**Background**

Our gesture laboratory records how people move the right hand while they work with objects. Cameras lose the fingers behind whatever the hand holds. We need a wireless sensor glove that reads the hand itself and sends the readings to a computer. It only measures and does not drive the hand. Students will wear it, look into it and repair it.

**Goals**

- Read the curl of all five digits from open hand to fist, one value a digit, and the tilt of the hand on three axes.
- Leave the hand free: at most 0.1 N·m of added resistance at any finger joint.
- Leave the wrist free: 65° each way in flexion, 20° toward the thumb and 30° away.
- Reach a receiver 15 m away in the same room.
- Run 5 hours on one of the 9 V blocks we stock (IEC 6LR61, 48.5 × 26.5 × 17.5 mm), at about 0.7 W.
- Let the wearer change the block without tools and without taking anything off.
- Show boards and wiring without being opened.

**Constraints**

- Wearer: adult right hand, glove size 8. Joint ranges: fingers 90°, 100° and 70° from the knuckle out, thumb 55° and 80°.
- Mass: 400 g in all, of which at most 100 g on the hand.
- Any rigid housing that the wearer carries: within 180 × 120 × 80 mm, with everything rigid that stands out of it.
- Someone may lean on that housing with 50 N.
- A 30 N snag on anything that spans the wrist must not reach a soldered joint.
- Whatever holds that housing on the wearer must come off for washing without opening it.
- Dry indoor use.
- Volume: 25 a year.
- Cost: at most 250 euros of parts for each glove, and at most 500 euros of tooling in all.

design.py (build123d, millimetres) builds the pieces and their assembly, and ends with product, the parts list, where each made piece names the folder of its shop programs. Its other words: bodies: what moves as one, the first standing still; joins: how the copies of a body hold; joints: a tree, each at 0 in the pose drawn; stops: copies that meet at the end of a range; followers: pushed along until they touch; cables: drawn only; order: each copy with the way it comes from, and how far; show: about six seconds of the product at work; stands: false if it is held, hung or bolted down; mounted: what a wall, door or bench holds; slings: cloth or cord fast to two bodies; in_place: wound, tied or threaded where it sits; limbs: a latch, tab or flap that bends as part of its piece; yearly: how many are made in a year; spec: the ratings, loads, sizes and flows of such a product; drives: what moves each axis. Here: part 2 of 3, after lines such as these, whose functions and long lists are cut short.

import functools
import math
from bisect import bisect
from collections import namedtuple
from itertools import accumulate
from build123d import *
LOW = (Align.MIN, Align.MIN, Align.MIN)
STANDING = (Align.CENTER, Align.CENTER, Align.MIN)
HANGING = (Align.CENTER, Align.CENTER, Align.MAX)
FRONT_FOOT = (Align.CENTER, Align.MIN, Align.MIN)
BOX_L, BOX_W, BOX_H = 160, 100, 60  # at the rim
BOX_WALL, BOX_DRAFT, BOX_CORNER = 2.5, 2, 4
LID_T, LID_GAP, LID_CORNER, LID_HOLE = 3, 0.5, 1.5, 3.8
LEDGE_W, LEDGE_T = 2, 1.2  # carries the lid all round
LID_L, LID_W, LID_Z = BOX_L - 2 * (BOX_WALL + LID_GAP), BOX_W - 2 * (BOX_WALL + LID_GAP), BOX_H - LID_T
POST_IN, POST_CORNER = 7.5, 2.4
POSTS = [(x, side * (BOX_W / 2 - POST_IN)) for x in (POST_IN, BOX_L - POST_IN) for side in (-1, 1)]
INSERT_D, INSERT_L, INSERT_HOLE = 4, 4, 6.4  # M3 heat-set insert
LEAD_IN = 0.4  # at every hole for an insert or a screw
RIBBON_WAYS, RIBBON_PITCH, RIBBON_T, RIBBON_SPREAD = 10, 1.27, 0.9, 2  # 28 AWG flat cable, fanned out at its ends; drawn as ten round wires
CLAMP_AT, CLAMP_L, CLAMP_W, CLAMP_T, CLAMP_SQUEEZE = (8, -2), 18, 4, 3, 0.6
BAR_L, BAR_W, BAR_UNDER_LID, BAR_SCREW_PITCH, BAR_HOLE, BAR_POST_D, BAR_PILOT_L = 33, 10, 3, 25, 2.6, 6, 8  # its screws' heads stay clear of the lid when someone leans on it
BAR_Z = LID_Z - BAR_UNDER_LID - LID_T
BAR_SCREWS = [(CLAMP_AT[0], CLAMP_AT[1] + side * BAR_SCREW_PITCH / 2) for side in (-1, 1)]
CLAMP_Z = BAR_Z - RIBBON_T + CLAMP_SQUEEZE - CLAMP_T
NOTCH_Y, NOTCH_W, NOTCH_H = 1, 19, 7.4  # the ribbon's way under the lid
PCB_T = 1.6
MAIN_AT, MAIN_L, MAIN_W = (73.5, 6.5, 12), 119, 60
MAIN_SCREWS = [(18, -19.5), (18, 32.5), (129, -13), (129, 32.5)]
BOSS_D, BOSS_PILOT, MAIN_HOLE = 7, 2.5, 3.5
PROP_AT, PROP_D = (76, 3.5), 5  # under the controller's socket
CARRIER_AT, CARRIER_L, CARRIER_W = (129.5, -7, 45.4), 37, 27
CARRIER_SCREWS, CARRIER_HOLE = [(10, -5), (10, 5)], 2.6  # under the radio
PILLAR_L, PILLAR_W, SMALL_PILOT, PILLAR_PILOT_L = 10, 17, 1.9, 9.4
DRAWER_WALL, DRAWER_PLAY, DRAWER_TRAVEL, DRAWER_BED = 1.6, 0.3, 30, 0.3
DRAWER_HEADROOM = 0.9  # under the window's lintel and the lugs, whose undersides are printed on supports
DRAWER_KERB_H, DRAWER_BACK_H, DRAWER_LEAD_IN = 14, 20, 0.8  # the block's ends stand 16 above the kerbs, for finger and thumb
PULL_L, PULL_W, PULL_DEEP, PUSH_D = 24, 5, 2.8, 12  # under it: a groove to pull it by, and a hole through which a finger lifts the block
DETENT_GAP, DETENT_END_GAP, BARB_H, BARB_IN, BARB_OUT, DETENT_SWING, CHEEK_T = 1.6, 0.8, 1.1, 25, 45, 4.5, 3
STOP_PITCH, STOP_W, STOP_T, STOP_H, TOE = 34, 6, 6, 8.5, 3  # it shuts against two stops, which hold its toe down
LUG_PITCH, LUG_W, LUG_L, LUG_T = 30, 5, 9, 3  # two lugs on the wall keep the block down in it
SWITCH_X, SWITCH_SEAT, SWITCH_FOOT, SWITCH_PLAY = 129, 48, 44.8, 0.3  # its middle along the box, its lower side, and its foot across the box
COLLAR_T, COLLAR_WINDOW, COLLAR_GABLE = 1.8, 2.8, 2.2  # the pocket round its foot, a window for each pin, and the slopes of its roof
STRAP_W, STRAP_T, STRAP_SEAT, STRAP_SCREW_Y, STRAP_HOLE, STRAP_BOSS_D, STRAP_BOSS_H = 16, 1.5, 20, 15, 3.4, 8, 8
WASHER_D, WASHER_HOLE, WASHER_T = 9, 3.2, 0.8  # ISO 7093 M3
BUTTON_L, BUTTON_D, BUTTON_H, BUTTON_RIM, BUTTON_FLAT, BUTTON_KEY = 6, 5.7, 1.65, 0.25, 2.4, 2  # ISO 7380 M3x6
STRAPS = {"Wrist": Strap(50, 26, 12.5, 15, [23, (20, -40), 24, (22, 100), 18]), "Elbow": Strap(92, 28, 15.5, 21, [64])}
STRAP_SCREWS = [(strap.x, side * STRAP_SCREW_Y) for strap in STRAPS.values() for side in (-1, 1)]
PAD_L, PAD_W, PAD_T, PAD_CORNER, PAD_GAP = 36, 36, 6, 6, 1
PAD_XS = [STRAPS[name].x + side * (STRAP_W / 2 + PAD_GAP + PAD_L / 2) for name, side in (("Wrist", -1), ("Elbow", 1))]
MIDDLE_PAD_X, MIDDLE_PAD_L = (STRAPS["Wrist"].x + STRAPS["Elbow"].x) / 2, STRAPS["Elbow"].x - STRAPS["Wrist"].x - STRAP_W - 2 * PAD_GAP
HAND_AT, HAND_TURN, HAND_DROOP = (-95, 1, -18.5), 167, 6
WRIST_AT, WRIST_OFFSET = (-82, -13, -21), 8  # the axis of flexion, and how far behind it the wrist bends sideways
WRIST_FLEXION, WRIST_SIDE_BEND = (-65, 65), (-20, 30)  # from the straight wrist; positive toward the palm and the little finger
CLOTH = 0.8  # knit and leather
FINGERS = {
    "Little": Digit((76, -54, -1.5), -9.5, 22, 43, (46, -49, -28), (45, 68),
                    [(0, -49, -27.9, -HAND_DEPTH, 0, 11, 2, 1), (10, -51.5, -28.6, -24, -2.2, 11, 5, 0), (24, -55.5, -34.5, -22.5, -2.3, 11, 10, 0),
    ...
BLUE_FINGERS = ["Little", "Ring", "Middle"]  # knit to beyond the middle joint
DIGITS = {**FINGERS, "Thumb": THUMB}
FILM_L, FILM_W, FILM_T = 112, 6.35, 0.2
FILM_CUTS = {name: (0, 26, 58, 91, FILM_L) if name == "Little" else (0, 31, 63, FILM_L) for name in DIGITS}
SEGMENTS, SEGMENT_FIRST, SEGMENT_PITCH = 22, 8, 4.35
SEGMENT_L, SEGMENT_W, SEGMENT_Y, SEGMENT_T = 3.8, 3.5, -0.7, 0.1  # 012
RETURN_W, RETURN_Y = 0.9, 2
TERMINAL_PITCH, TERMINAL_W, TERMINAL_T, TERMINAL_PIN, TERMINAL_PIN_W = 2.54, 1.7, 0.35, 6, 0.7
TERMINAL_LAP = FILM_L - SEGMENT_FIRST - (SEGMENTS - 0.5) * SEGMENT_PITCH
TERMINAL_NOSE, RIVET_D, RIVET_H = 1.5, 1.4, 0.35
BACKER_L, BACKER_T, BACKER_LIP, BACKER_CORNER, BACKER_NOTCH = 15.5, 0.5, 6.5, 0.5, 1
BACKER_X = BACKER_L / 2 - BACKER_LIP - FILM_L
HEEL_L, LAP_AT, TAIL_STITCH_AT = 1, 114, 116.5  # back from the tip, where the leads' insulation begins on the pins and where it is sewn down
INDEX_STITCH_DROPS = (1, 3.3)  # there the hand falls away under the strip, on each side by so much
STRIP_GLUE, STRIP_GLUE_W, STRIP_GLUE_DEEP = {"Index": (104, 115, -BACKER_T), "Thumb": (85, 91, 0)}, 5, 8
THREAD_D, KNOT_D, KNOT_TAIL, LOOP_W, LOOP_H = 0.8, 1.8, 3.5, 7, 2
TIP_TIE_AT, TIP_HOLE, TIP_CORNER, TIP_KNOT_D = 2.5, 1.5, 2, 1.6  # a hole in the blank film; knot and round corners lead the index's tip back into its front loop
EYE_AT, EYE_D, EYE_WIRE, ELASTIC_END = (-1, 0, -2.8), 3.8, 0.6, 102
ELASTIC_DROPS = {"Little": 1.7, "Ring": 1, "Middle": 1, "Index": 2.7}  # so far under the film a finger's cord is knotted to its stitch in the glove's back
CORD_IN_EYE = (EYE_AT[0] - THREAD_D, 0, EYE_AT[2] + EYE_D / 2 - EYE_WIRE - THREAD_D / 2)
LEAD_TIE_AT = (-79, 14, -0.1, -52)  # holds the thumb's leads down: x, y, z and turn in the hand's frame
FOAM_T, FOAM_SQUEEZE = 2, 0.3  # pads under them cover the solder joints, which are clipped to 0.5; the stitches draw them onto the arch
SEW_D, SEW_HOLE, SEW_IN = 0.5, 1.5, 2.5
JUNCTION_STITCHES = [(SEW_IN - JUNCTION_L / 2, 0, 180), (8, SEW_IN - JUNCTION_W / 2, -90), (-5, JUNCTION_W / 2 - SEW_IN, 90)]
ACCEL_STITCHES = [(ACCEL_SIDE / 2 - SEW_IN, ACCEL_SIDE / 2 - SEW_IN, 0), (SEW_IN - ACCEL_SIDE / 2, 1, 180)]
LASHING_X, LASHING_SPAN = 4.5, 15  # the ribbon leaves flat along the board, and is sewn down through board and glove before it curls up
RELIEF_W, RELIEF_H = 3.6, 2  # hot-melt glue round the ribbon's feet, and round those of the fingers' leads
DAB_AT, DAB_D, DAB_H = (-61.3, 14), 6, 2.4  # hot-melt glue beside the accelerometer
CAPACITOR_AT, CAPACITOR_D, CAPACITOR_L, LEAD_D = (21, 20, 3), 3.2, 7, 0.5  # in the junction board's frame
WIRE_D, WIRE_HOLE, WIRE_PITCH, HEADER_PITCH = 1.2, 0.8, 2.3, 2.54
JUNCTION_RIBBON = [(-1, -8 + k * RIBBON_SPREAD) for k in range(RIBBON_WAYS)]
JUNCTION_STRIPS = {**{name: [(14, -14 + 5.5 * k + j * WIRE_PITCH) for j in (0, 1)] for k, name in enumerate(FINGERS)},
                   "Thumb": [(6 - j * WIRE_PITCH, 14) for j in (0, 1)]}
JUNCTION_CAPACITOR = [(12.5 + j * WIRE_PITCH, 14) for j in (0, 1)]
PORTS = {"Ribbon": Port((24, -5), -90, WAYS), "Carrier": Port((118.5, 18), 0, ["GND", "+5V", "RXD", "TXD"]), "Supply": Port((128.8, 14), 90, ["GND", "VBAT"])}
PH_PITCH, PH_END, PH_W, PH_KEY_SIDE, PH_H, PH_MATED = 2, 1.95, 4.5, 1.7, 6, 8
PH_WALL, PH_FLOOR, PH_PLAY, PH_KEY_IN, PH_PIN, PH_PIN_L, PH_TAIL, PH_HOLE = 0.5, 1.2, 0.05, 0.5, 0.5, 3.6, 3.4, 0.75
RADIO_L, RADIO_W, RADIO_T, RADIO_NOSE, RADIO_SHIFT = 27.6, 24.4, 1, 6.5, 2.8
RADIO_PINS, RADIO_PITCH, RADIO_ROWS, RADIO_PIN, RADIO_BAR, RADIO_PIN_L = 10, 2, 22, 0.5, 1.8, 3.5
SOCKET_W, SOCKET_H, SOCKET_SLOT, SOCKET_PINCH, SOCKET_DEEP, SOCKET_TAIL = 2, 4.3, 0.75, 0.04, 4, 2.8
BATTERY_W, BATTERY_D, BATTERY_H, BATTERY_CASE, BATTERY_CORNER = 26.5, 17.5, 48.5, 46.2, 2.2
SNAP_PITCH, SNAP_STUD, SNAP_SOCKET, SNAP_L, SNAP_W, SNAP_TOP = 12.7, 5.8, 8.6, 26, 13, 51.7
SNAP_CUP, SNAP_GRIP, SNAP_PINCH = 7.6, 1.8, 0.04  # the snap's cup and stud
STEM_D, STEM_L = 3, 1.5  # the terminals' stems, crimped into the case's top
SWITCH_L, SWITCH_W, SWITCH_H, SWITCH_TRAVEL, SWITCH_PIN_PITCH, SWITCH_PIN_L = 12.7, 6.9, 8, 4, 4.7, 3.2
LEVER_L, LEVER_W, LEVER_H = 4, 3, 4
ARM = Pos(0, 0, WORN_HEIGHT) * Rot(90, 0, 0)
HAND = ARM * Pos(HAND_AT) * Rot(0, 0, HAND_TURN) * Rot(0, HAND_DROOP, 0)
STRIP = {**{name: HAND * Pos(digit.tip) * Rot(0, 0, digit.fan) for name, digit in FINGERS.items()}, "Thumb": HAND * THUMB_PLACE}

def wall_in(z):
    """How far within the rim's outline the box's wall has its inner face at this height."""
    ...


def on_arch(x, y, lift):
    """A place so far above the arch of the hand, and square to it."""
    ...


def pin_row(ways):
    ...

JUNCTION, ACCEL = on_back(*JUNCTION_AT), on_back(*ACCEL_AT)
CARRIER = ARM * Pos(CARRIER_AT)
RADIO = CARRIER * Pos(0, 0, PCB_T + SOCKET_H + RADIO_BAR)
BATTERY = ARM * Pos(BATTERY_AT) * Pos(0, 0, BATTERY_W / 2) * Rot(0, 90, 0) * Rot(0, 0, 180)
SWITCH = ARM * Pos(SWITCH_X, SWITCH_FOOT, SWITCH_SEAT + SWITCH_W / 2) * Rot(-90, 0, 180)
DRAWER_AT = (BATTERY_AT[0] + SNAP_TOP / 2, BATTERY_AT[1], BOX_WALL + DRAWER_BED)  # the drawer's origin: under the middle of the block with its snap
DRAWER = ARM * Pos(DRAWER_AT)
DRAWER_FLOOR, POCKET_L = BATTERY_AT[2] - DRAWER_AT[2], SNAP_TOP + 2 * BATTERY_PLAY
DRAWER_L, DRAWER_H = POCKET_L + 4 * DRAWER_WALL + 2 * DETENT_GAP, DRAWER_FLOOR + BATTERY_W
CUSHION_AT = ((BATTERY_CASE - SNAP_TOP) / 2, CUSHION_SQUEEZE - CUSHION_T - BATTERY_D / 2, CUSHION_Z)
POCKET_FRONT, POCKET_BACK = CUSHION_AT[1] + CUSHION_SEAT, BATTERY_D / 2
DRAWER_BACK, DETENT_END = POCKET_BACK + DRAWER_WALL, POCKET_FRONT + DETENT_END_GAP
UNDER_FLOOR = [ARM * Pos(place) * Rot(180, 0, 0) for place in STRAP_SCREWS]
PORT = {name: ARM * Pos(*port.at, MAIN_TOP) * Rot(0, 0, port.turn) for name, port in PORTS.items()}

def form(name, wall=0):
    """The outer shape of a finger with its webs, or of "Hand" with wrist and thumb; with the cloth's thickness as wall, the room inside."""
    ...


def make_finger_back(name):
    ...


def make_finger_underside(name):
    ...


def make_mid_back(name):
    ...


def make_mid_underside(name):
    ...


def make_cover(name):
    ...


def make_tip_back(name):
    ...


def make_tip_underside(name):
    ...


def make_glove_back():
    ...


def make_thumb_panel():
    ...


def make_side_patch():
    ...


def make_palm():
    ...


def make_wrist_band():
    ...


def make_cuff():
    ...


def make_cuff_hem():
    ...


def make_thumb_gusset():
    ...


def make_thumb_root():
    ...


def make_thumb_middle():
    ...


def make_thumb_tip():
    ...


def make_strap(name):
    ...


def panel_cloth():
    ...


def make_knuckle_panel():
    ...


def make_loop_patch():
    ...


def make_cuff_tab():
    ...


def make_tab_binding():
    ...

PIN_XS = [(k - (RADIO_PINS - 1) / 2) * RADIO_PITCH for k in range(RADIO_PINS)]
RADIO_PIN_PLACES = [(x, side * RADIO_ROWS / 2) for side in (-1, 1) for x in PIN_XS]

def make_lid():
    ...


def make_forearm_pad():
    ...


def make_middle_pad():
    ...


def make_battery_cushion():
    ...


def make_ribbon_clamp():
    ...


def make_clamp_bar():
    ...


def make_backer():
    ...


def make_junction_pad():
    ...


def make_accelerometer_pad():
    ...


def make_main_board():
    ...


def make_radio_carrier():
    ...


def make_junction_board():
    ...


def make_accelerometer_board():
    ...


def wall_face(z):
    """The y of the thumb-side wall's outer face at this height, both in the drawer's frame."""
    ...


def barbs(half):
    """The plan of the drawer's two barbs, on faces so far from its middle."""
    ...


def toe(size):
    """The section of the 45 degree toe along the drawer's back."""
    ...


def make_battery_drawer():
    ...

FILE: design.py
def make_box():
    under_ledge = LID_Z - LEDGE_T
    pillar = (CARRIER_AT[0] + CARRIER_SCREWS[0][0], CARRIER_AT[1])
    with BuildPart() as box:
        with BuildSketch(Plane.XY.offset(BOX_H)):
            with Locations((BOX_L / 2, 0)):
                RectangleRounded(BOX_L, BOX_W, BOX_CORNER)
        extrude(amount=-BOX_H, taper=BOX_DRAFT)
        chamfer(box.faces().sort_by(Axis.Z)[0].edges(), 0.5)
        with BuildSketch(Plane.XY.offset(BOX_H)):
            with Locations((BOX_L / 2, 0)):
                RectangleRounded(BOX_L - 2 * BOX_WALL, BOX_W - 2 * BOX_WALL, BOX_WALL)
        extrude(amount=-LID_T, mode=Mode.SUBTRACT)
        with BuildPart(mode=Mode.SUBTRACT) as room:
            with BuildSketch(Plane.XY.offset(under_ledge)):
                with Locations((BOX_L / 2, 0)):
                    RectangleRounded(BOX_L - 2 * wall_in(under_ledge), BOX_W - 2 * wall_in(under_ledge), BOX_WALL)
            extrude(amount=BOX_WALL - under_ledge, taper=BOX_DRAFT)
            chamfer(room.faces().sort_by(Axis.Z)[-1].edges(), LEDGE_W)
            extrude(room.faces().sort_by(Axis.Z)[-1], amount=LEDGE_T)

        # corner posts, grown into both walls, to which the lid is screwed
        with BuildSketch(Plane.XY.offset(BOX_WALL)):
            with Locations(*POSTS):
                RectangleRounded(2 * (POST_IN - BOX_WALL), 2 * (POST_IN - BOX_WALL), POST_CORNER)
        extrude(amount=LID_Z - BOX_WALL)
        with Locations(*[(x, y, LID_Z) for x, y in POSTS]):
            CounterSinkHole(INSERT_D / 2, INSERT_D / 2 + LEAD_IN, INSERT_HOLE, 90)

        # bosses of the main board, and the pillar that holds the radio just under the lid
        with Locations(*[(x, y, BOX_WALL) for x, y in MAIN_SCREWS]):
            Cylinder(BOSS_D / 2, MAIN_AT[2] - BOX_WALL, align=STANDING)
        with Locations(*[(x, y, MAIN_AT[2]) for x, y in MAIN_SCREWS]):
            CounterSinkHole(BOSS_PILOT / 2, BOSS_PILOT / 2 + LEAD_IN, MAIN_AT[2] - BOX_WALL, 90)
        with Locations((*PROP_AT, BOX_WALL)):
            Cylinder(PROP_D / 2, MAIN_AT[2] - BOX_WALL, align=STANDING)
        with BuildSketch(Plane.XY.offset(BOX_WALL)):
            with Locations(pillar):
                RectangleRounded(PILLAR_L, PILLAR_W, 2)
        extrude(amount=CARRIER_AT[2] - BOX_WALL)
        with Locations(*[(CARRIER_AT[0] + x, CARRIER_AT[1] + y, CARRIER_AT[2]) for x, y in CARRIER_SCREWS]):
            CounterSinkHole(SMALL_PILOT / 2, SMALL_PILOT / 2 + LEAD_IN, PILLAR_PILOT_L, 90)

        # the battery drawer's window, the bed that it slides on, its cheeks with their notches, its stops, and the lugs over the block
        bay, half, high = Pos(DRAWER_AT), DRAWER_L / 2 + DRAWER_PLAY, DRAWER_H + DRAWER_HEADROOM
        floor = bay * Pos(0, 0, -DRAWER_BED)
        with Locations(floor):
            with Locations((0, POCKET_FRONT, 0)):
                Box(2 * half, 4 * BOX_WALL, DRAWER_BED + high, align=STANDING, mode=Mode.SUBTRACT)
            with Locations((0, wall_face(-DRAWER_BED), 0)):
                Box(POCKET_L, DRAWER_BACK + STOP_T - wall_face(-DRAWER_BED), DRAWER_BED, align=FRONT_FOOT)
            with Locations(*[(side * (half + CHEEK_T / 2), CUSHION_AT[1], 0) for side in (-1, 1)]):
                Box(CHEEK_T, DRAWER_BACK - CUSHION_AT[1], DRAWER_BED + DRAWER_KERB_H, align=FRONT_FOOT)
            with Locations(*[(side * STOP_PITCH / 2, DRAWER_BACK, 0) for side in (-1, 1)]):
                Box(STOP_W, STOP_T, STOP_H, align=FRONT_FOOT)
            with Locations(*[(side * half, wall_face(0), 0) for side in (-1, 1)]):
                Box(DRAWER_LEAD_IN, DRAWER_LEAD_IN, DRAWER_BED + DRAWER_KERB_H, rotation=(0, 0, 45), align=STANDING, mode=Mode.SUBTRACT)
        with Locations(bay):
            with Locations(*[(side * LUG_PITCH / 2, wall_face(high) + BOX_WALL / 2, high) for side in (-1, 1)]):
                Box(LUG_W, LUG_L + BOX_WALL / 2, LUG_T, align=FRONT_FOOT)
            with Locations((0, POCKET_FRONT, 0)):
                Box(PULL_L, 2 * PULL_W, DRAWER_AT[2], align=HANGING, mode=Mode.SUBTRACT)  # a fingertip reaches the drawer's groove from below
        extrude(floor * barbs(half), amount=DRAWER_BED + DRAWER_KERB_H, dir=(0, 0, 1), mode=Mode.SUBTRACT)
        extrude(bay * toe(TOE + DRAWER_PLAY), amount=STOP_PITCH / 2 + STOP_W, both=True, mode=Mode.SUBTRACT)

        # blind bosses for the straps' inserts, which go in from below
        with Locations(*STRAP_SCREWS):
            Cylinder(STRAP_BOSS_D / 2, STRAP_BOSS_H, align=STANDING)
        with Locations(*[Pos(place) * Rot(180, 0, 0) for place in STRAP_SCREWS]):
            CounterSinkHole(INSERT_D / 2, INSERT_D / 2 + LEAD_IN, INSERT_HOLE, 90)

        # the switch stands in a pocket, on a 45 degree bracket; the pocket's back takes a knock on the lever
        back, wall, low = SWITCH_FOOT - COLLAR_T, BOX_W / 2 - BOX_WALL, SWITCH_SEAT - COLLAR_T
        with BuildSketch(Plane.YZ.offset(SWITCH_X)):
            Polygon((back, low), (wall, low - (wall - back)), (wall, LID_Z), (back, LID_Z), align=None)
        extrude(amount=SWITCH_L / 2 + SWITCH_PLAY + COLLAR_T, both=True)
        with BuildSketch(Plane.XZ.offset(-SWITCH_FOOT)) as pocket:
            with Locations((SWITCH_X, SWITCH_SEAT)):
                Rectangle(SWITCH_L + 2 * SWITCH_PLAY, SWITCH_W + SWITCH_PLAY + COLLAR_GABLE, align=(Align.CENTER, Align.MIN))
            chamfer(pocket.vertices().group_by(Axis.Y)[-1], COLLAR_GABLE)
        extrude(amount=-SWITCH_H, mode=Mode.SUBTRACT)
        with Locations(*[(SWITCH_X + k * SWITCH_PIN_PITCH, SWITCH_FOOT, SWITCH_SEAT + SWITCH_W / 2) for k in (-1, 0, 1)]):
            Box(COLLAR_WINDOW, 4 * COLLAR_T, COLLAR_WINDOW, mode=Mode.SUBTRACT)

        # the ribbon clamp's shelf, on a 45 degree bracket, with the two posts that set the bar's height
        front = CLAMP_AT[0] + BAR_W / 2
        with BuildSketch(Plane.XZ.offset(-CLAMP_AT[1])):
            Polygon((BOX_WALL, CLAMP_Z), (BOX_WALL, CLAMP_Z - front), (front, CLAMP_Z - BOX_WALL), (front, CLAMP_Z), align=None)
        extrude(amount=BAR_L / 2, both=True)
        with Locations(*[(x, y, CLAMP_Z) for x, y in BAR_SCREWS]):
            Cylinder(BAR_POST_D / 2, BAR_Z - CLAMP_Z, align=STANDING)
        with Locations(*[(x, y, BAR_Z) for x, y in BAR_SCREWS]):
            CounterSinkHole(SMALL_PILOT / 2, SMALL_PILOT / 2 + LEAD_IN, BAR_PILOT_L, 90)
        with Locations((*CLAMP_AT, BAR_Z)):
            Box(BAR_W + 2 * LID_GAP, BAR_L + 2 * LID_GAP, LID_Z - BAR_Z, align=STANDING, mode=Mode.SUBTRACT)

        # the ribbon's way
        with Locations((0, NOTCH_Y, LID_Z - NOTCH_H)):
            Box(4 * BOX_WALL, NOTCH_W, BOX_H, align=STANDING, mode=Mode.SUBTRACT)
    return box.part


# ---- Bought pieces

@functools.cache
def make_film(length, tip):
    with BuildPart() as film:
        with Locations((-length, -FILM_W / 2, 0)):
            Box(length, FILM_W, FILM_T, align=LOW)
        if tip:
            fillet(film.edges().filter_by(Axis.Z).group_by(Axis.X)[-1], TIP_CORNER)
            with Locations((-TIP_TIE_AT, 0, FILM_T)):
                Hole(TIP_HOLE / 2)
    return film.part


@functools.cache
def make_segments(count):
    """The metal segments on the carbon track between two joints, and the return conductor beside them."""
    with BuildPart() as metal:
        with BuildSketch(Plane.XY.offset(FILM_T)):
            with Locations(*[(-k * SEGMENT_PITCH, SEGMENT_Y) for k in range(count)]):
                Rectangle(SEGMENT_L, SEGMENT_W)
            with Locations((-(count - 1) * SEGMENT_PITCH / 2, RETURN_Y)):
                Rectangle(count * SEGMENT_PITCH, RETURN_W)
        extrude(amount=SEGMENT_T)
    return metal.part


def ramp(x, z, length, rise):
    """What a taper takes off across the strip: it begins at x and z, and rises toward the terminals."""
    with BuildPart() as wedge:
        with BuildSketch(Plane.XZ):
            Polygon((x, z), (x, z + rise), (x - length, z + rise), align=None)
        extrude(amount=FILM_W, both=True)
    return wedge.part


def make_terminals():
    with BuildPart() as terminals:
        with BuildSketch(Plane.XY.offset(FILM_T)):
            for side in (-1, 1):
                with Locations((TERMINAL_LAP / 2 - FILM_L, side * TERMINAL_PITCH / 2)):
                    Rectangle(TERMINAL_LAP, TERMINAL_W)
                with Locations((-FILM_L - TERMINAL_PIN / 2, side * TERMINAL_PITCH / 2)):
                    Rectangle(TERMINAL_PIN, TERMINAL_PIN_W)
        extrude(amount=TERMINAL_T)
        add(ramp(TERMINAL_LAP - FILM_L, FILM_T + SEGMENT_T, TERMINAL_NOSE, TERMINAL_T - SEGMENT_T), mode=Mode.SUBTRACT)
        with Locations(*[(k * TERMINAL_LAP / 4 - FILM_L, side * TERMINAL_PITCH / 2, FILM_T + TERMINAL_T) for k in (1, 3) for side in (-1, 1)]):
            Cone(RIVET_D / 2, RIVET_D / 8, RIVET_H, align=STANDING)
        with Locations(*[(-FILM_L - HEEL_L / 2, side * TERMINAL_PITCH / 2, 0) for side in (-1, 1)]):
            Box(HEEL_L, TERMINAL_W, FILM_T + TERMINAL_T, align=STANDING)  # their heels, on the stiffener
    return terminals.part


def make_tie(width=LOOP_W, top=LOOP_H, drop=0):
    """A turn of thread round the strip, stitched into the glove under it, with its knot and two ends."""
    high = top + drop
    knot = Vector(0, width / 2 + THREAD_D + KNOT_D / 4, top + THREAD_D / 4)
    with BuildPart() as tie:
        with BuildSketch(Plane.YZ):
            with Locations((0, (top - drop) / 2)):
                RectangleRounded(width + 2 * THREAD_D, high + 2 * THREAD_D, THREAD_D + FILM_T / 2)
                RectangleRounded(width, high, FILM_T / 2, mode=Mode.SUBTRACT)
        extrude(amount=THREAD_D / 2, both=True)
        fillet(tie.faces().filter_by(Axis.X).edges(), THREAD_D / 3)
        with Locations(knot):
            Sphere(KNOT_D / 2)
        for side in (-1, 1):
            with Locations(Plane(knot, z_dir=(0.6 * side, 1, 0.1))):
                Cylinder(THREAD_D / 3, KNOT_TAIL, align=STANDING)
    return tie.part


def make_tip_tie():
    """The elastic cord's front end: through the hole and round the film's end, knotted ahead of it, and back through the ring."""
    r, middle = THREAD_D / 2, FILM_T / 2
    knot, behind = Vector(THREAD_D + r, 0, middle), -TIP_TIE_AT + TIP_HOLE / 2
    with BuildPart() as tie:
        with BuildSketch(Plane.XZ):
            with Locations((behind / 2, middle)):
                RectangleRounded(2 * THREAD_D - behind, FILM_T + 2 * THREAD_D, THREAD_D)
                Rectangle(-behind, FILM_T, mode=Mode.SUBTRACT)
        extrude(amount=r, both=True)
        fillet(tie.faces().filter_by(Axis.Y).edges().filter_by(GeomType.CIRCLE), THREAD_D / 4)
        with Locations(knot):
            Sphere(TIP_KNOT_D / 2)
        with BuildLine() as run:
            FilletPolyline(knot, (knot.X, 0, CORD_IN_EYE[2]), CORD_IN_EYE, radius=THREAD_D)
        with BuildSketch(Plane(knot)):
            Circle(r)
        sweep(path=run.line)
    return tie.part


def make_tip_eye():
    with BuildPart() as eye:
        Torus((EYE_D - EYE_WIRE) / 2, EYE_WIRE / 2)
    return eye.part


def make_eye_stitch():
    with BuildPart() as stitch:
        Torus((EYE_WIRE + SEW_D) / 2, SEW_D / 2)
    return stitch.part


def make_cord_stitch():
    with BuildPart() as stitch:
        Torus((THREAD_D + SEW_D) / 2, SEW_D / 2)
    return stitch.part


def make_tail_stitch(drops=(0, 0)):
    """Turns of thread over both leads, through the stiffener's notches and through the glove, which lies so far under each side."""
    half, top = FILM_W / 2 - BACKER_NOTCH, FILM_T + TERMINAL_T + WIRE_D
    corners = [(half, top), (-half, top), (-half, -BACKER_T - drops[0]), (half, -BACKER_T - drops[1])]
    with BuildPart() as stitch:
        with BuildSketch(Plane.YZ):
            Polygon(*corners, align=None)
            offset(amount=SEW_D)
            Polygon(*corners, align=None, mode=Mode.SUBTRACT)
        extrude(amount=SEW_D / 2, both=True)
    return stitch.part


def make_strip_glue(name):
    """Hot-melt glue between a strip and the glove, in the strip's frame."""
    near, far, top = STRIP_GLUE[name]
    from_hand = STRIP[name].inverse() * HAND
    with BuildPart() as glue:
        with BuildSketch(Plane.XY.offset(top)):
            with Locations((-(near + far) / 2, 0)):
                RectangleRounded(far - near, STRIP_GLUE_W, STRIP_GLUE_W / 3)
        extrude(amount=-STRIP_GLUE_DEEP)
        add([from_hand * form("Hand"), from_hand * panel_cloth()], mode=Mode.SUBTRACT)
    return glue.part


def make_lead_tie():
    return make_tie(2 * WIRE_D, WIRE_D)


def make_stitch(span, over=0):
    """Turns of thread round a board and its pad: down at y = 0, through the glove and up at y = span, over what lies on the board."""
    high = FOAM_T + PCB_T + over
    with BuildPart() as stitch:
        with BuildSketch(Plane.YZ):
            with Locations((span / 2, high / 2 - FOAM_T + FOAM_SQUEEZE / 2)):
                RectangleRounded(span + SEW_D, high - FOAM_SQUEEZE + 2 * SEW_D, SEW_D + 0.1)
                RectangleRounded(span - SEW_D, high - FOAM_SQUEEZE, 0.1, mode=Mode.SUBTRACT)
        extrude(amount=SEW_D / 2, both=True)
    return stitch.part


def make_glue_dab():
    with BuildPart() as dab:
        Cylinder(DAB_D / 2, DAB_H, align=STANDING)
        fillet(dab.edges().sort_by(Axis.Z)[-1], 0.9 * DAB_H)
    return dab.part


def make_capacitor():
    """Dipped ceramic capacitor, as it hangs from the junction board's corner."""
    centre = Vector(CAPACITOR_AT)
    along = Vector(1, 0.2, 0).normalized()
    with BuildPart() as capacitor:
        with Locations(Plane(centre, z_dir=along)):
            Cylinder(CAPACITOR_D / 2, CAPACITOR_L)
        fillet(capacitor.edges().filter_by(GeomType.CIRCLE), 0.4 * CAPACITOR_D)
        for side, (x, y) in zip((-1, 1), JUNCTION_CAPACITOR):
            with BuildLine() as lead:
                FilletPolyline((x, y, 0), (x, y, centre.Z), centre + along * side * WIRE_PITCH / 2, radius=2 * LEAD_D)
            with BuildSketch(Plane((x, y, 0))):
                Circle(LEAD_D / 2)
            sweep(path=lead.line)
    return capacitor.part


def make_strain_relief():
    with BuildPart() as bead:
        with BuildSketch(Plane.XY.offset(PCB_T)):
            SlotCenterPoint((Vector(JUNCTION_RIBBON[0]) + Vector(JUNCTION_RIBBON[-1])) / 2, JUNCTION_RIBBON[0], RELIEF_W)
        extrude(amount=RELIEF_H)
        fillet(bead.faces().sort_by(Axis.Z)[-1].edges(), RELIEF_H / 2)
        with Locations(*[(x - RIBBON_PITCH / 2, y, PCB_T) for x, y in JUNCTION_RIBBON]):
            Box(RELIEF_W, RIBBON_PITCH, RIBBON_PITCH, align=(Align.MIN, Align.CENTER, Align.MIN), mode=Mode.SUBTRACT)  # the wires lie in it
    return bead.part


def make_lead_relief():
    feet = [place for name in FINGERS for place in JUNCTION_STRIPS[name]]
    with BuildPart() as bead:
        with BuildSketch(Plane.XY.offset(PCB_T)):
            SlotCenterPoint((Vector(feet[0]) + Vector(feet[-1])) / 2, feet[0], RELIEF_W)
        extrude(amount=RELIEF_H)
        fillet(bead.faces().sort_by(Axis.Z)[-1].edges(), RELIEF_H / 2)
        with Locations(*[(x, y, PCB_T + RELIEF_H) for x, y in feet]):
            Hole(WIRE_D / 2)  # the leads stand in it
    return bead.part


def make_port_socket(name):
    # its pins are drawn as one with the shroud
    pins = pin_row(len(PORTS[name].nets))
    length, middle = 2 * (pins[-1][0] + PH_END), PH_KEY_SIDE - PH_W / 2
    with BuildPart() as socket:
        with Locations((0, middle, 0)):
            Box(length, PH_W, PH_H, align=STANDING)
        with Locations((0, middle, PH_FLOOR)):
            Box(length - 2 * PH_WALL, PH_W - 2 * PH_WALL, PH_H, align=STANDING, mode=Mode.SUBTRACT)
        with Locations((0, PH_KEY_SIDE, PH_FLOOR)):
            Box(2 * (pins[-1][0] - PH_KEY_IN), 2 * PH_WALL, PH_H, align=STANDING, mode=Mode.SUBTRACT)  # keyway
        with Locations(*[(x, y, -PH_TAIL) for x, y in pins]):
            Box(PH_PIN, PH_PIN, PH_TAIL + PH_FLOOR + PH_PIN_L, align=STANDING)
    return socket.part


def make_port_plug(name):
    # its crimped contacts are drawn as one with the housing
    pins = pin_row(len(PORTS[name].nets))
    length, middle, inset = 2 * (pins[-1][0] + PH_END), PH_KEY_SIDE - PH_W / 2, 2 * (PH_WALL + PH_PLAY)
    with BuildPart() as plug:
        with Locations((0, middle, PH_FLOOR)):
            Box(length - inset, PH_W - inset, PH_MATED - PH_FLOOR, align=STANDING)
        chamfer(plug.faces().sort_by(Axis.Z)[0].edges(), LEAD_IN)
        with Locations((0, middle, PH_MATED)):
            Box(length, PH_W, (PH_MATED - PH_H) / 2, align=HANGING)  # grip
        with Locations((0, PH_KEY_SIDE - PH_WALL, PH_MATED)):
            Box(2 * (pins[-1][0] - PH_KEY_IN - PH_PLAY), 2 * PH_WALL, PH_MATED - PH_FLOOR - LEAD_IN, align=HANGING)  # key
        with Locations(*[(x, y, PH_FLOOR) for x, y in pins]):
            Box(PH_PIN - SOCKET_PINCH, SOCKET_SLOT, SOCKET_DEEP, align=STANDING, mode=Mode.SUBTRACT)  # its contacts pinch the pins
    return plug.part


def make_radio():
    nose, tail = RADIO_SHIFT + RADIO_L / 2, RADIO_SHIFT - RADIO_L / 2
    with BuildPart() as radio:
        with Locations((tail, -RADIO_W / 2, 0)):
            Box(RADIO_L, RADIO_W, RADIO_T, align=LOW)
        chamfer(radio.edges().filter_by(Axis.Z).group_by(Axis.X)[-1], RADIO_NOSE)
        with Locations((nose - 3.5, 0, RADIO_T)):
            Box(6, 6.5, 1.3, align=STANDING)  # chip aerial
        with Locations((-1, 0, 0)):
            Box(17, 17, RADIO_BAR, align=HANGING)  # shield
        with Locations((0, -RADIO_ROWS / 2, 0), (0, RADIO_ROWS / 2, 0)):
            Box(RADIO_PINS * RADIO_PITCH, RADIO_PITCH, RADIO_BAR, align=HANGING)
    return radio.part


def make_radio_pins():
    with BuildPart() as pins:
        with Locations(*[(x, y, -RADIO_BAR) for x, y in RADIO_PIN_PLACES]):
            Box(RADIO_PIN, RADIO_PIN, RADIO_PIN_L, align=HANGING)
        with Locations(*[(x, y, RADIO_T) for x, y in RADIO_PIN_PLACES]):
            Cone(0.7, 0.3, 0.6, align=STANDING)  # their solder joints
        with Locations((7, -6.5, RADIO_T)):
            Cylinder(2, 0.2, align=STANDING)  # pad for a whip aerial
    return pins.part


def make_socket():
    # its brass springs and tails are drawn as one with the housing
    with BuildPart() as socket:
        Box(RADIO_PINS * RADIO_PITCH, SOCKET_W, SOCKET_H, align=STANDING)
        with Locations(*[(x, 0, SOCKET_H) for x in PIN_XS]):
            Box(RADIO_PIN - SOCKET_PINCH, SOCKET_SLOT, SOCKET_DEEP, align=HANGING, mode=Mode.SUBTRACT)  # its springs pinch the pin along the row
        with Locations(*[(x, 0, 0) for x in PIN_XS]):
            Box(RADIO_PIN, RADIO_PIN / 2, SOCKET_TAIL, align=HANGING)
    return socket.part


def make_battery():
    with BuildPart() as battery:
        Box(BATTERY_W, BATTERY_D, BATTERY_CASE, align=STANDING)
        fillet(battery.edges().filter_by(Axis.Z), BATTERY_CORNER)
        chamfer(battery.faces().filter_by(Axis.Z).edges(), 0.5)
        with Locations(*[(side * SNAP_PITCH / 2, 0, BATTERY_CASE) for side in (-1, 1)]):
            Cylinder(STEM_D / 2, STEM_L, align=HANGING, mode=Mode.SUBTRACT)
    return battery.part


def make_battery_terminals():
    with BuildPart() as terminals:
        with BuildSketch(Plane.XY.offset(BATTERY_CASE)):
            with Locations((SNAP_PITCH / 2, 0)):
                Circle(SNAP_STUD / 2)
            with Locations((-SNAP_PITCH / 2, 0)):
                RegularPolygon(SNAP_SOCKET / 2, 6)
        extrude(amount=BATTERY_H - BATTERY_CASE)
        with Locations(*[(side * SNAP_PITCH / 2, 0, BATTERY_CASE) for side in (-1, 1)]):
            Cylinder(STEM_D / 2, STEM_L, align=HANGING)
        with Locations((-SNAP_PITCH / 2, 0, BATTERY_H)):
            Cylinder(SNAP_STUD / 2, SNAP_GRIP, align=HANGING, mode=Mode.SUBTRACT)
    return terminals.part


def make_battery_snap():
    with BuildPart() as snap:
        with BuildSketch(Plane.XY.offset(BATTERY_H)):
            RectangleRounded(SNAP_L, SNAP_W, 4)
        extrude(amount=SNAP_TOP - BATTERY_H)
        fillet(snap.faces().sort_by(Axis.Z)[-1].edges(), 1.2)
        with BuildSketch(Plane.XY.offset(BATTERY_H)):
            with Locations((SNAP_PITCH / 2, 0)):
                Circle(SNAP_CUP / 2)
                Circle((SNAP_STUD - SNAP_PINCH) / 2, mode=Mode.SUBTRACT)
            with Locations((-SNAP_PITCH / 2, 0)):
                Circle((SNAP_STUD + SNAP_PINCH) / 2)
        extrude(amount=-SNAP_GRIP)
    return snap.part


def make_switch_body():
    with BuildPart() as switch:
        Box(SWITCH_L, SWITCH_W, SWITCH_H, align=STANDING)
        with Locations((0, 0, SWITCH_H)):
            Box(LEVER_L + SWITCH_TRAVEL + 0.2, LEVER_W + 0.2, 1, align=HANGING, mode=Mode.SUBTRACT)
        with GridLocations(SWITCH_PIN_PITCH, 0, 3, 1):
            Box(1.2, 0.4, SWITCH_PIN_L, align=HANGING)
    return switch.part


def make_switch_lever():
    with BuildPart() as lever:
        with Locations((-SWITCH_TRAVEL / 2, 0, SWITCH_H - 0.95)):
            Box(LEVER_L, LEVER_W, LEVER_H + 0.95, align=STANDING)
    return lever.part


def make_insert():
    with BuildPart() as insert:
        Cylinder(INSERT_D / 2, INSERT_L, align=HANGING)
        Cylinder(3 / 2, INSERT_L, align=HANGING, mode=Mode.SUBTRACT)
    return insert.part


def make_screw(d, length, head_d, head_h, point=0):
    """Pan head with a cross recess; a tapping screw has a point."""
    with BuildPart() as screw:
        Cylinder(head_d / 2, head_h, align=STANDING)
        fillet(screw.edges().sort_by(Axis.Z)[-1], head_h / 2)
        with Locations((0, 0, head_h)):
            for turn in (0, 90):
                Box(0.55 * head_d, 0.12 * head_d, head_h / 2, rotation=(0, 0, turn), align=HANGING, mode=Mode.SUBTRACT)
        Cylinder(d / 2, length - point, align=HANGING)
        if point:
            with Locations((0, 0, -length)):
                Cone(d / 10, d / 2, point, align=STANDING)
    return screw.part


def make_strap_screw():
    """ISO 7380 M3x6."""
    with BuildPart() as screw:
        with BuildSketch(Plane.XZ):
            with BuildLine():
                Polyline((BUTTON_FLAT / 2, BUTTON_H), (0, BUTTON_H), (0, -BUTTON_L), (3 / 2, -BUTTON_L), (3 / 2, 0), (BUTTON_D / 2, 0), (BUTTON_D / 2, BUTTON_RIM))
                RadiusArc((BUTTON_D / 2, BUTTON_RIM), (BUTTON_FLAT / 2, BUTTON_H), -BUTTON_D / 2)
            make_face()
        revolve()
        with BuildSketch(Plane.XY.offset(BUTTON_H)):
            RegularPolygon(BUTTON_KEY / 2, 6, major_radius=False)
        extrude(amount=-BUTTON_KEY / 2, mode=Mode.SUBTRACT)
    return screw.part


def make_strap_washer():
    with BuildPart() as washer:
        Cylinder(WASHER_D / 2, WASHER_T, align=STANDING)
        fillet(washer.edges().filter_by(GeomType.CIRCLE).sort_by(Axis.Z)[-1], WASHER_T / 5)
        Hole(WASHER_HOLE / 2)
    return washer.part


# ---- Where the parts of each strip lie, and which link carries them

def links(name):
    """A digit's joints from the tip inward: how far back each lies, its name, the link that it moves and its range."""
    digit, low = DIGITS[name], name.lower()
    if name == "Thumb":
        return [(digit.end, "thumb end joint", "thumb tip", 80), (digit.middle, "thumb knuckle", "thumb proximal", 55)]
    knuckle = digit.tip[0] / math.cos(math.radians(digit.fan))
    return [(digit.end, f"{low} end joint", f"{low} tip", 70), (digit.middle, f"{low} middle joint", f"{low} middle", 100),
            (knuckle, f"{low} knuckle", f"{low} proximal", 90)]


def link_at(name, back):
    return next((link for joint_at, _, link, _ in links(name) if back < joint_at), "hand")


def segment_runs():
    """For each run of segments: its copy's name, digit, link, first segment's place and count."""
    runs = []
    for name in DIGITS:
        places = [SEGMENT_FIRST + k * SEGMENT_PITCH for k in range(SEGMENTS)]
        for link in dict.fromkeys(link_at(name, back) for back in places):
            mine = [back for back in places if link_at(name, back) == link]
            runs.append((f"Strip segments x{len(mine)}-{1 + sum(run[4] == len(mine) for run in runs)}", name, link, mine[0], len(mine)))
    return runs

def film_lengths():
    """For each length of film: its copy's name, digit, and how far from the tip it begins and ends."""
    lengths = []
    for name, cuts in FILM_CUTS.items():
        for near, far in zip(cuts, cuts[1:]):
            lengths.append((f"Strip film {far - near}-{1 + sum(b - a == far - near for _, _, a, b in lengths)}", name, near, far))
    return lengths


RUNS, FILMS = segment_runs(), film_lengths()
LOOPS = [(name, back) for name, digit in DIGITS.items() for back in digit.loops]
STITCHES = [*((JUNCTION, *stitch) for stitch in JUNCTION_STITCHES), *((ACCEL, *stitch) for stitch in ACCEL_STITCHES)]


def segments(count):
    return [STRIP[name] * Pos(-first, 0, 0) * make_segments(count) for _, name, _, first, n in RUNS if n == count]


def films(length):
    return [STRIP[name] * Pos(-near, 0, 0) * make_film(length, near == 0) for _, name, near, far in FILMS if far - near == length]


if __name__ == "__main__":
    terminals, backer, cord_stitch = make_terminals(), make_backer(), make_cord_stitch()
    tie, tip_tie, insert, socket = make_tie(drop=THREAD_D), make_tip_tie(), make_insert(), make_socket()
    forearm_pad, strap_screw, strap_washer = make_forearm_pad(), make_strap_screw(), make_strap_washer()
    stitch, tail_stitch, tip_eye, eye_stitch = make_stitch(SEW_IN + SEW_D), make_tail_stitch(), make_tip_eye(), make_eye_stitch()
    lid_screw, board_screw, carrier_screw = make_screw(3, 8, 5.6, 2.4), make_screw(2.9, 9.5, 5.5, 2.4, 2.3), make_screw(2.2, 9.5, 4.2, 1.8, 1.8)
    assembly = Compound(children=[
        ARM * make_box(),  # Box-1
        ARM * Pos(BOX_L / 2, 0, LID_Z) * make_lid(),  # Lid-1
        ARM * Pos(*CLAMP_AT, CLAMP_Z) * make_ribbon_clamp(),  # Ribbon clamp-1
        ARM * Pos(*CLAMP_AT, BAR_Z) * make_clamp_bar(),  # Clamp bar-1
        *[ARM * Pos(x, y, BAR_Z + LID_T) * carrier_screw for x, y in BAR_SCREWS],  # Clamp screw
        *[place * insert for place in (*(ARM * Pos(x, y, LID_Z) for x, y in POSTS), *UNDER_FLOOR)],  # Insert
        *[ARM * Pos(x, y, BOX_H) * lid_screw for x, y in POSTS],  # Lid screw
        ARM * Pos(MAIN_AT) * make_main_board(),  # Main board-1
        *[ARM * Pos(x, y, MAIN_AT[2] + PCB_T) * board_screw for x, y in MAIN_SCREWS],  # Board screw
        PORT["Ribbon"] * make_port_socket("Ribbon"),  # Ribbon header-1
        PORT["Ribbon"] * make_port_plug("Ribbon"),  # Ribbon plug-1
        PORT["Carrier"] * make_port_socket("Carrier"),  # Carrier header-1
        PORT["Carrier"] * make_port_plug("Carrier"),  # Carrier plug-1
        PORT["Supply"] * make_port_socket("Supply"),  # Supply header-1
        PORT["Supply"] * make_port_plug("Supply"),  # Supply plug-1
        CARRIER * make_radio_carrier(),  # Radio carrier-1
        *[CARRIER * Pos(x, y, PCB_T) * carrier_screw for x, y in CARRIER_SCREWS],  # Carrier screw
        *[CARRIER * Pos(0, side * RADIO_ROWS / 2, PCB_T) * socket for side in (-1, 1)],  # Radio socket
        RADIO * make_radio(),  # Radio-1
        RADIO * make_radio_pins(),  # Radio pins-1
        DRAWER * make_battery_drawer(),  # Battery drawer-1
        DRAWER * Pos(CUSHION_AT) * Rot(-90, 0, 0) * make_battery_cushion(),  # Battery cushion-1
        BATTERY * make_battery(),  # Battery-1
        BATTERY * make_battery_terminals(),  # Battery terminals-1
        BATTERY * make_battery_snap(),  # Battery snap-1
        SWITCH * make_switch_body(),  # Power switch-1
        SWITCH * make_switch_lever(),  # Switch lever-1
        ARM * Pos(MIDDLE_PAD_X, 0, -PAD_T) * make_middle_pad(),  # Middle pad-1
        *[ARM * Pos(x, 0, -PAD_T) * forearm_pad for x in PAD_XS],  # Forearm pad
        ARM * Pos(STRAPS["Wrist"].x, 0, 0) * make_strap("Wrist"),  # Wrist strap-1
        ARM * Pos(STRAPS["Elbow"].x, 0, 0) * make_strap("Elbow"),  # Elbow strap-1
        *[place * Pos(0, 0, STRAP_T) * strap_washer for place in UNDER_FLOOR],  # Strap washer
        *[place * Pos(0, 0, STRAP_T + WASHER_T) * strap_screw for place in UNDER_FLOOR],  # Strap screw
        HAND * make_cuff_hem(),  # Cuff hem-1
        HAND * make_cuff(),  # Cuff-1
        HAND * make_wrist_band(),  # Wrist band-1
        HAND * make_cuff_tab(),  # Cuff tab-1
        HAND * make_tab_binding(),  # Tab binding-1
        HAND * make_loop_patch(),  # Loop patch-1
        HAND * make_glove_back(),  # Glove back-1
        HAND * make_thumb_panel(),  # Thumb panel-1
        HAND * make_side_patch(),  # Side patch-1
        HAND * make_palm(),  # Palm-1
        HAND * make_knuckle_panel(),  # Knuckle panel-1
        HAND * make_thumb_root(),  # Thumb root-1
        HAND * make_thumb_gusset(),  # Thumb gusset-1
        HAND * make_thumb_middle(),  # Thumb middle-1
        HAND * make_thumb_tip(),  # Thumb tip-1
        HAND * make_finger_back("Index"),  # Index finger back-1
        HAND * make_finger_underside("Index"),  # Index finger underside-1
        HAND * make_cover("Index"),  # Index cover-1
        HAND * make_mid_back("Index"),  # Index mid back-1
        HAND * make_mid_underside("Index"),  # Index mid underside-1
        HAND * make_tip_back("Index"),  # Index tip back-1
        HAND * make_tip_underside("Index"),  # Index tip underside-1
        HAND * make_finger_back("Middle"),  # Middle finger back-1
        HAND * make_finger_underside("Middle"),  # Middle finger underside-1
        HAND * make_mid_back("Middle"),  # Middle mid back-1
        HAND * make_mid_underside("Middle"),  # Middle mid underside-1
        HAND * make_cover("Middle"),  # Middle cover-1
        HAND * make_tip_back("Middle"),  # Middle tip back-1
        HAND * make_tip_underside("Middle"),  # Middle tip underside-1
        HAND * make_finger_back("Ring"),  # Ring finger back-1
        HAND * make_finger_underside("Ring"),  # Ring finger underside-1
        HAND * make_mid_back("Ring"),  # Ring mid back-1
        HAND * make_mid_underside("Ring"),  # Ring mid underside-1
        HAND * make_cover("Ring"),  # Ring cover-1
        HAND * make_tip_back("Ring"),  # Ring tip back-1
        HAND * make_tip_underside("Ring"),  # Ring tip underside-1
        HAND * make_finger_back("Little"),  # Little finger back-1
        HAND * make_finger_underside("Little"),  # Little finger underside-1
        HAND * make_mid_back("Little"),  # Little mid back-1
        HAND * make_mid_underside("Little"),  # Little mid underside-1
        HAND * make_cover("Little"),  # Little cover-1
        HAND * make_tip_back("Little"),  # Little tip back-1
        HAND * make_tip_underside("Little"),  # Little tip underside-1
        *films(21),  # Strip film 21
        *films(26),  # Strip film 26
        *films(31),  # Strip film 31
        *films(32),  # Strip film 32
        *films(33),  # Strip film 33
        *films(49),  # Strip film 49
        *[place * terminals for place in STRIP.values()],  # Strip terminals
        *[place * Pos(BACKER_X, 0, -BACKER_T) * backer for place in STRIP.values()],  # Strip backer
        *[STRIP[name] * Pos(-TAIL_STITCH_AT, 0, 0) * tail_stitch for name in DIGITS if name != "Index"],  # Tail stitch
        STRIP["Index"] * Pos(-TAIL_STITCH_AT, 0, 0) * make_tail_stitch(INDEX_STITCH_DROPS),  # Index tail stitch-1
        STRIP["Index"] * make_strip_glue("Index"),  # Index strip glue-1
        STRIP["Thumb"] * make_strip_glue("Thumb"),  # Thumb strip glue-1
        *segments(2),  # Strip segments x2
        *segments(3),  # Strip segments x3
        *segments(4),  # Strip segments x4
        *segments(5),  # Strip segments x5
        *segments(6),  # Strip segments x6
        *segments(7),  # Strip segments x7
        *segments(9),  # Strip segments x9
        *segments(10),  # Strip segments x10
        *segments(11),  # Strip segments x11
        *[STRIP[name] * Pos(-back, 0, 0) * tie for name, back in LOOPS],  # Guide loop
        *[place * tip_tie for place in STRIP.values()],  # Tip tie
        *[place * Pos(EYE_AT) * Rot(0, 90, 0) * tip_eye for place in STRIP.values()],  # Tip eye
        *[place * Pos(EYE_AT) * Pos(0, 0, (EYE_WIRE - EYE_D) / 2) * Rot(90, 0, 0) * eye_stitch for place in STRIP.values()],  # Eye stitch
        *[STRIP[name] * Pos(-ELASTIC_END, 0, -drop) * Rot(0, 90, 0) * cord_stitch for name, drop in ELASTIC_DROPS.items()],  # Cord stitch
        JUNCTION * Pos(0, 0, -FOAM_T) * make_junction_pad(),  # Junction pad-1
        JUNCTION * make_junction_board(),  # Junction board-1
        JUNCTION * make_capacitor(),  # Supply capacitor-1
        JUNCTION * make_strain_relief(),  # Ribbon strain relief-1
        JUNCTION * make_lead_relief(),  # Lead strain relief-1
        ACCEL * Pos(0, 0, -FOAM_T) * make_accelerometer_pad(),  # Accelerometer pad-1
        ACCEL * make_accelerometer_board(),  # Accelerometer board-1
        *[frame * Pos(x, y) * Rot(0, 0, turn - 90) * stitch for frame, x, y, turn in STITCHES],  # Board stitch
        JUNCTION * Pos(LASHING_X, -LASHING_SPAN / 2) * make_stitch(LASHING_SPAN, RIBBON_T),  # Ribbon lashing-1
        HAND * on_arch(*DAB_AT, CLOTH) * make_glue_dab(),  # Glue dab-1
        HAND * Pos(LEAD_TIE_AT[:3]) * Rot(0, 0, LEAD_TIE_AT[3]) * make_lead_tie(),  # Lead tie-1
    ])


# ---- The product

def at(frame, *point):
    return [round(v, 2) for v in (frame * Pos(point)).position]


def way(frame, *direction):
    return [round(v, 4) for v in (frame * Pos(Vector(direction).normalized())).position - frame.position]


def made(names, material, finish):
    return {name: {"folder": name.lower().replace(" ", "_"), "material": material, "finish": finish} for name in names}


def bought(unit, material, finish, **more):
    return {"bought": unit, "material": material, "finish": finish, **more}


def copies(piece, count):
    return [f"{piece}-{k + 1}" for k in range(count)]


def put(names, frame, direction=(0, 0, 1), travel=30):
    return {"put": [names] if isinstance(names, str) else names, "from": way(frame, *direction), "travel": travel}


BLUE_KNIT, BLACK_KNIT, BLACK_LEATHER = "#1233c8 fabric", "#141416 fabric", "#1b1b1d leather"
COPPER_UNDER_MASK = "#c4825a"
BEND_STRIP = "bend sensor 4.5 inch, 10 kOhm flat, 20 kOhm at 180 degrees"
BLOCK = "9 V block 6LR61 alkaline 0.55 Ah"
SLIDE_SWITCH = "slide switch SPDT, 12.7 x 6.9, 4 mm travel, lever 4"
XBEE = "XBee radio module 2.4 GHz, 3.3 V 50 mA, chip aerial"
THREAD = "polyester thread 0.8 mm, knotted"
FINE_THREAD = "polyester thread 0.5 mm, knotted"
GLOVE = "sports glove, right hand, size 8, knit back, leather palm and fingertips, hook and loop wrist tab"
GLOVE_PARTS = {
    ("fabric", BLACK_KNIT): ["Wrist band", "Cuff", "Cuff hem", "Loop patch"],
    ("fabric", "#262628 fabric"): ["Knuckle panel", "Thumb panel", "Cuff tab"],
    ("fabric", BLUE_KNIT): ["Glove back", "Tab binding", "Thumb gusset", *(f"{name} finger back" for name in FINGERS), *(f"{name} mid back" for name in BLUE_FINGERS)],
    ("leather", BLACK_LEATHER): ["Palm", "Side patch", "Thumb root", "Thumb middle", "Thumb tip", "Index mid back",
                                 *(f"{name} {part}" for name in FINGERS for part in ("cover", "finger underside", "mid underside", "tip back", "tip underside"))],
}

pieces = {
    **made(["Box", "Battery drawer"], "ABS", "#101012 plastic"),
    **made(["Lid", "Clamp bar"], "acrylic", "clear"),
    **made(["Strip backer"], "PET", "clear"),
    **made(["Ribbon clamp"], "rubber", "black rubber"),
    **made(["Main board"], "FR4", "green"),
    **made(["Radio carrier", "Accelerometer board"], "FR4", "red"),
    **made(["Junction board"], "FR4", COPPER_UNDER_MASK),
    **made(["Forearm pad", "Middle pad", "Battery cushion", "Junction pad", "Accelerometer pad"], "foam", "black foam"),
    **made(["Wrist strap", "Elbow strap"], "fabric", BLACK_KNIT),
    **{part: bought(GLOVE, *cloth_kind) for cloth_kind, parts in GLOVE_PARTS.items() for part in parts},
    **{f"Strip film {far - near}": bought(BEND_STRIP, "PET", "#4a2f10 plastic", flexible=True) for _, _, near, far in FILMS},
    **{f"Strip segments x{run[4]}": bought(BEND_STRIP, "silver ink", "#d8d4c4 paint", flexible=True) for run in RUNS},
    "Strip terminals": bought(BEND_STRIP, "brass", "tin"),
    "Guide loop": bought(THREAD, "twine", "white"),
    "Tip tie": bought("round elastic cord 0.8 mm, stretches by 300 %, knotted", "twine", "white"),
    "Tip eye": bought("closed ring 3.8 x 0.6, stainless", "stainless steel 304", "stainless steel"),
    "Eye stitch": bought(FINE_THREAD, "twine", "white"),
    "Cord stitch": bought(FINE_THREAD, "twine", "black"),
    "Tail stitch": bought(FINE_THREAD, "twine", "black"),
    "Index tail stitch": bought(FINE_THREAD, "twine", "black"),
    **{name: bought("hot-melt glue stick", "EVA", "clear", grams=0.1) for name in ("Index strip glue", "Thumb strip glue", "Lead strain relief")},
    "Lead tie": bought(THREAD, "twine", "white"),
    "Board stitch": bought(FINE_THREAD, "twine", "black"),
    "Ribbon lashing": bought(FINE_THREAD, "twine", "white"),
    "Glue dab": bought("hot-melt glue stick", "EVA", "#8c8c88 plastic", grams=0.05),
    **{f"{name} header": bought(f"JST PH header B{len(port.nets)}B-PH-K, 2 mm pitch, 2 A", "nylon", "black plastic") for name, port in PORTS.items()},
    **{f"{name} plug": bought(f"JST PH housing PHR-{len(port.nets)} with crimp contacts, 2 A", "nylon", "black plastic") for name, port in PORTS.items()},
    "Supply capacitor": bought("ceramic capacitor 1 uF 50 V, dipped", "ceramic", "#e6b800 plastic", grams=0.15),
    "Ribbon strain relief": bought("hot-melt glue stick", "EVA", "#8c8c88 plastic", grams=0.1),
    "Radio": bought(XBEE, "FR4", "#14508c plastic", grams=2.8),
    "Radio pins": bought(XBEE, "brass", "tin", grams=0.25),
    "Radio socket": bought("socket strip 1x10, 2 mm pitch, for the XBee", "pbt, glass-filled", "black plastic", grams=0.24),
    "Battery": bought(BLOCK, "steel case with cells", "#202022 paint", grams=45),
    "Battery terminals": bought(BLOCK, "nickel steel", "nickel", grams=1),
    "Battery snap": bought("snap connector for a 9 V block, with two leads", "pvc", "black plastic", grams=1.5),
    "Power switch": bought(SLIDE_SWITCH, "zinc steel", "zinc steel", grams=1.54),
    "Switch lever": bought(SLIDE_SWITCH, "pom", "black plastic", grams=0.1),
    "Insert": {"bought": "INSERT M3x4"},
    "Lid screw": {"bought": "ISO7045 M3x8"},
    "Board screw": {"bought": "TAPPING 2.9x9.5"},
    "Carrier screw": {"bought": "TAPPING 2.2x9.5"},
    "Clamp screw": {"bought": "TAPPING 2.2x9.5"},
    "Strap screw": {"bought": "ISO7380 M3x6", "finish": "stainless steel"},
    "Strap washer": bought("large washer ISO7093 M3, 9 x 0.8, A2", "stainless steel 304", "stainless steel", grams=0.35),
}

TAIL_STITCHES = {**dict(zip((name for name in DIGITS if name != "Index"), copies("Tail stitch", 4))), "Index": "Index tail stitch-1"}
CORD_STITCHES = copies("Cord stitch", len(ELASTIC_DROPS))

# Every axis is a joint of the wearer, who also drives it: there is no motor. The cloth stretches and folds there, and the strip's film bends.
# The cloth also follows the fingers' spread and the thumb's base joint, which nothing senses and which have no hinge here
bodies = {
    "forearm": ["Box-1"],
    "switch lever": ["Switch lever-1"],
    "drawer": ["Battery drawer-1", "Battery cushion-1", "Battery-1", "Battery terminals-1", "Battery snap-1"],
    "wrist": ["Cuff-1", "Wrist band-1"],
    "hand": ["Glove back-1", "Palm-1", "Knuckle panel-1", "Thumb panel-1", "Side patch-1", "Loop patch-1", "Cuff tab-1", "Tab binding-1", "Lead tie-1",
             "Junction pad-1", "Junction board-1", "Supply capacitor-1", "Ribbon strain relief-1", "Ribbon lashing-1", "Accelerometer pad-1",
             "Accelerometer board-1", "Glue dab-1", *copies("Board stitch", len(STITCHES)), *copies("Strip terminals", 5), *copies("Strip backer", 5),
             *TAIL_STITCHES.values(), *CORD_STITCHES, "Index strip glue-1", "Thumb strip glue-1", "Lead strain relief-1"],
    "thumb proximal": ["Thumb root-1", "Thumb gusset-1", "Thumb middle-1"],
    "thumb tip": ["Thumb tip-1"],
}
joints = [
    {"name": "power", "type": "slide", "on": "forearm", "moves": "switch lever", "at": at(SWITCH, 0, 0, SWITCH_H), "axis": way(SWITCH, 1, 0, 0),
     "range": [0, SWITCH_TRAVEL], "holds_by": ["Power switch-1", "Switch lever-1"]},  # off as drawn; on over the blue lead's pin
    {"name": "battery drawer", "type": "slide", "on": "forearm", "moves": "drawer", "at": at(DRAWER, 0, 0, 0), "axis": way(DRAWER, 0, -1, 0),
     "range": [0, DRAWER_TRAVEL], "comes_out": True, "holds_by": ["Battery drawer-1", "Box-1"]},
    {"name": "wrist side bend", "type": "hinge", "on": "forearm", "moves": "wrist", "at": at(HAND * Pos(-WRIST_OFFSET, 0, 0), *WRIST_AT),
     "axis": way(HAND, 0, 0, -1), "range": [angle - (180 - HAND_TURN) for angle in WRIST_SIDE_BEND], "flexes": "Cuff-1", "holds_by": "hand"},
    {"name": "wrist flexion", "type": "hinge", "on": "wrist", "moves": "hand", "at": at(HAND, *WRIST_AT),
     "axis": way(ARM, 0, -1, 0), "range": [angle - HAND_DROOP for angle in WRIST_FLEXION], "flexes": "Wrist band-1", "holds_by": "hand"},
]
limbs = []
for end, side in (("wrist", -1), ("elbow", 1)):
    x0, x1 = sorted(side * (DRAWER_L / 2 + out) for out in (-DRAWER_WALL - DETENT_GAP / 2, 2 * BARB_H))
    root = POCKET_BACK - DETENT_GAP / 2
    limbs.append({"name": f"{end} detent", "of": "Battery drawer-1", "box": [[x0, DETENT_END - DETENT_END_GAP / 2, -1], [x1, root, DRAWER_KERB_H + 1]],
                  "at": at(DRAWER, side * (DRAWER_L - DRAWER_WALL) / 2, root, DRAWER_KERB_H / 2), "axis": way(DRAWER, 0, 0, -side), "range": [0, DETENT_SWING]})
slings = [["Thumb root-1", "hand", "thumb proximal"], ["Thumb middle-1", "thumb proximal", "thumb tip"]]
seams = [("Glove back", "Palm"), ("Knuckle panel", "Glove back"), ("Thumb panel", "Glove back"), ("Side patch", "Palm"), ("Loop patch", "Glove back"),
         ("Wrist band", "Glove back"), ("Wrist band", "Palm"), ("Cuff", "Wrist band"), ("Cuff hem", "Cuff"), ("Cuff tab", "Palm"), ("Tab binding", "Cuff tab"),
         ("Thumb root", "Palm"), ("Thumb gusset", "Thumb root"), ("Thumb middle", "Thumb root"), ("Thumb tip", "Thumb middle")]

for name in FINGERS:
    inner, inner_link = ("Glove back", "Palm"), "hand"
    for part, link in zip(("finger", "mid", "tip"), (link for _, _, link, _ in links(name)[::-1])):
        back, under = f"{name} {part} back", f"{name} {part} underside"
        bodies[link] = [f"{back}-1", f"{under}-1"]
        seams += [(back, under), (back, inner[0]), (under, inner[1])]
        slings += [[f"{back}-1", inner_link, link], [f"{under}-1", inner_link, link]]
        inner, inner_link = (back, under), link
        if part == ("mid" if name in BLUE_FINGERS else "finger"):
            bodies[link].append(f"{name} cover-1")
            seams += [(f"{name} cover", back), (f"{name} cover", under)]
            inner = (f"{name} cover", under)

joins = [[f"{a}-1", f"{b}-1", "sew"] for a, b in seams]


def cloth_under(name, back):
    """The panel that a tie so far back from a digit's tip is stitched into."""
    digit = DIGITS[name]
    if name == "Thumb":
        return "Thumb tip-1" if back < digit.end else "Thumb root-1" if back < digit.middle else "Palm-1"
    if back >= digit.middle:
        return f"{name} finger back-1" if name in BLUE_FINGERS else f"{name} cover-1"
    return f"{name} {'tip' if back < digit.end else 'mid'} back-1"


fitting = []
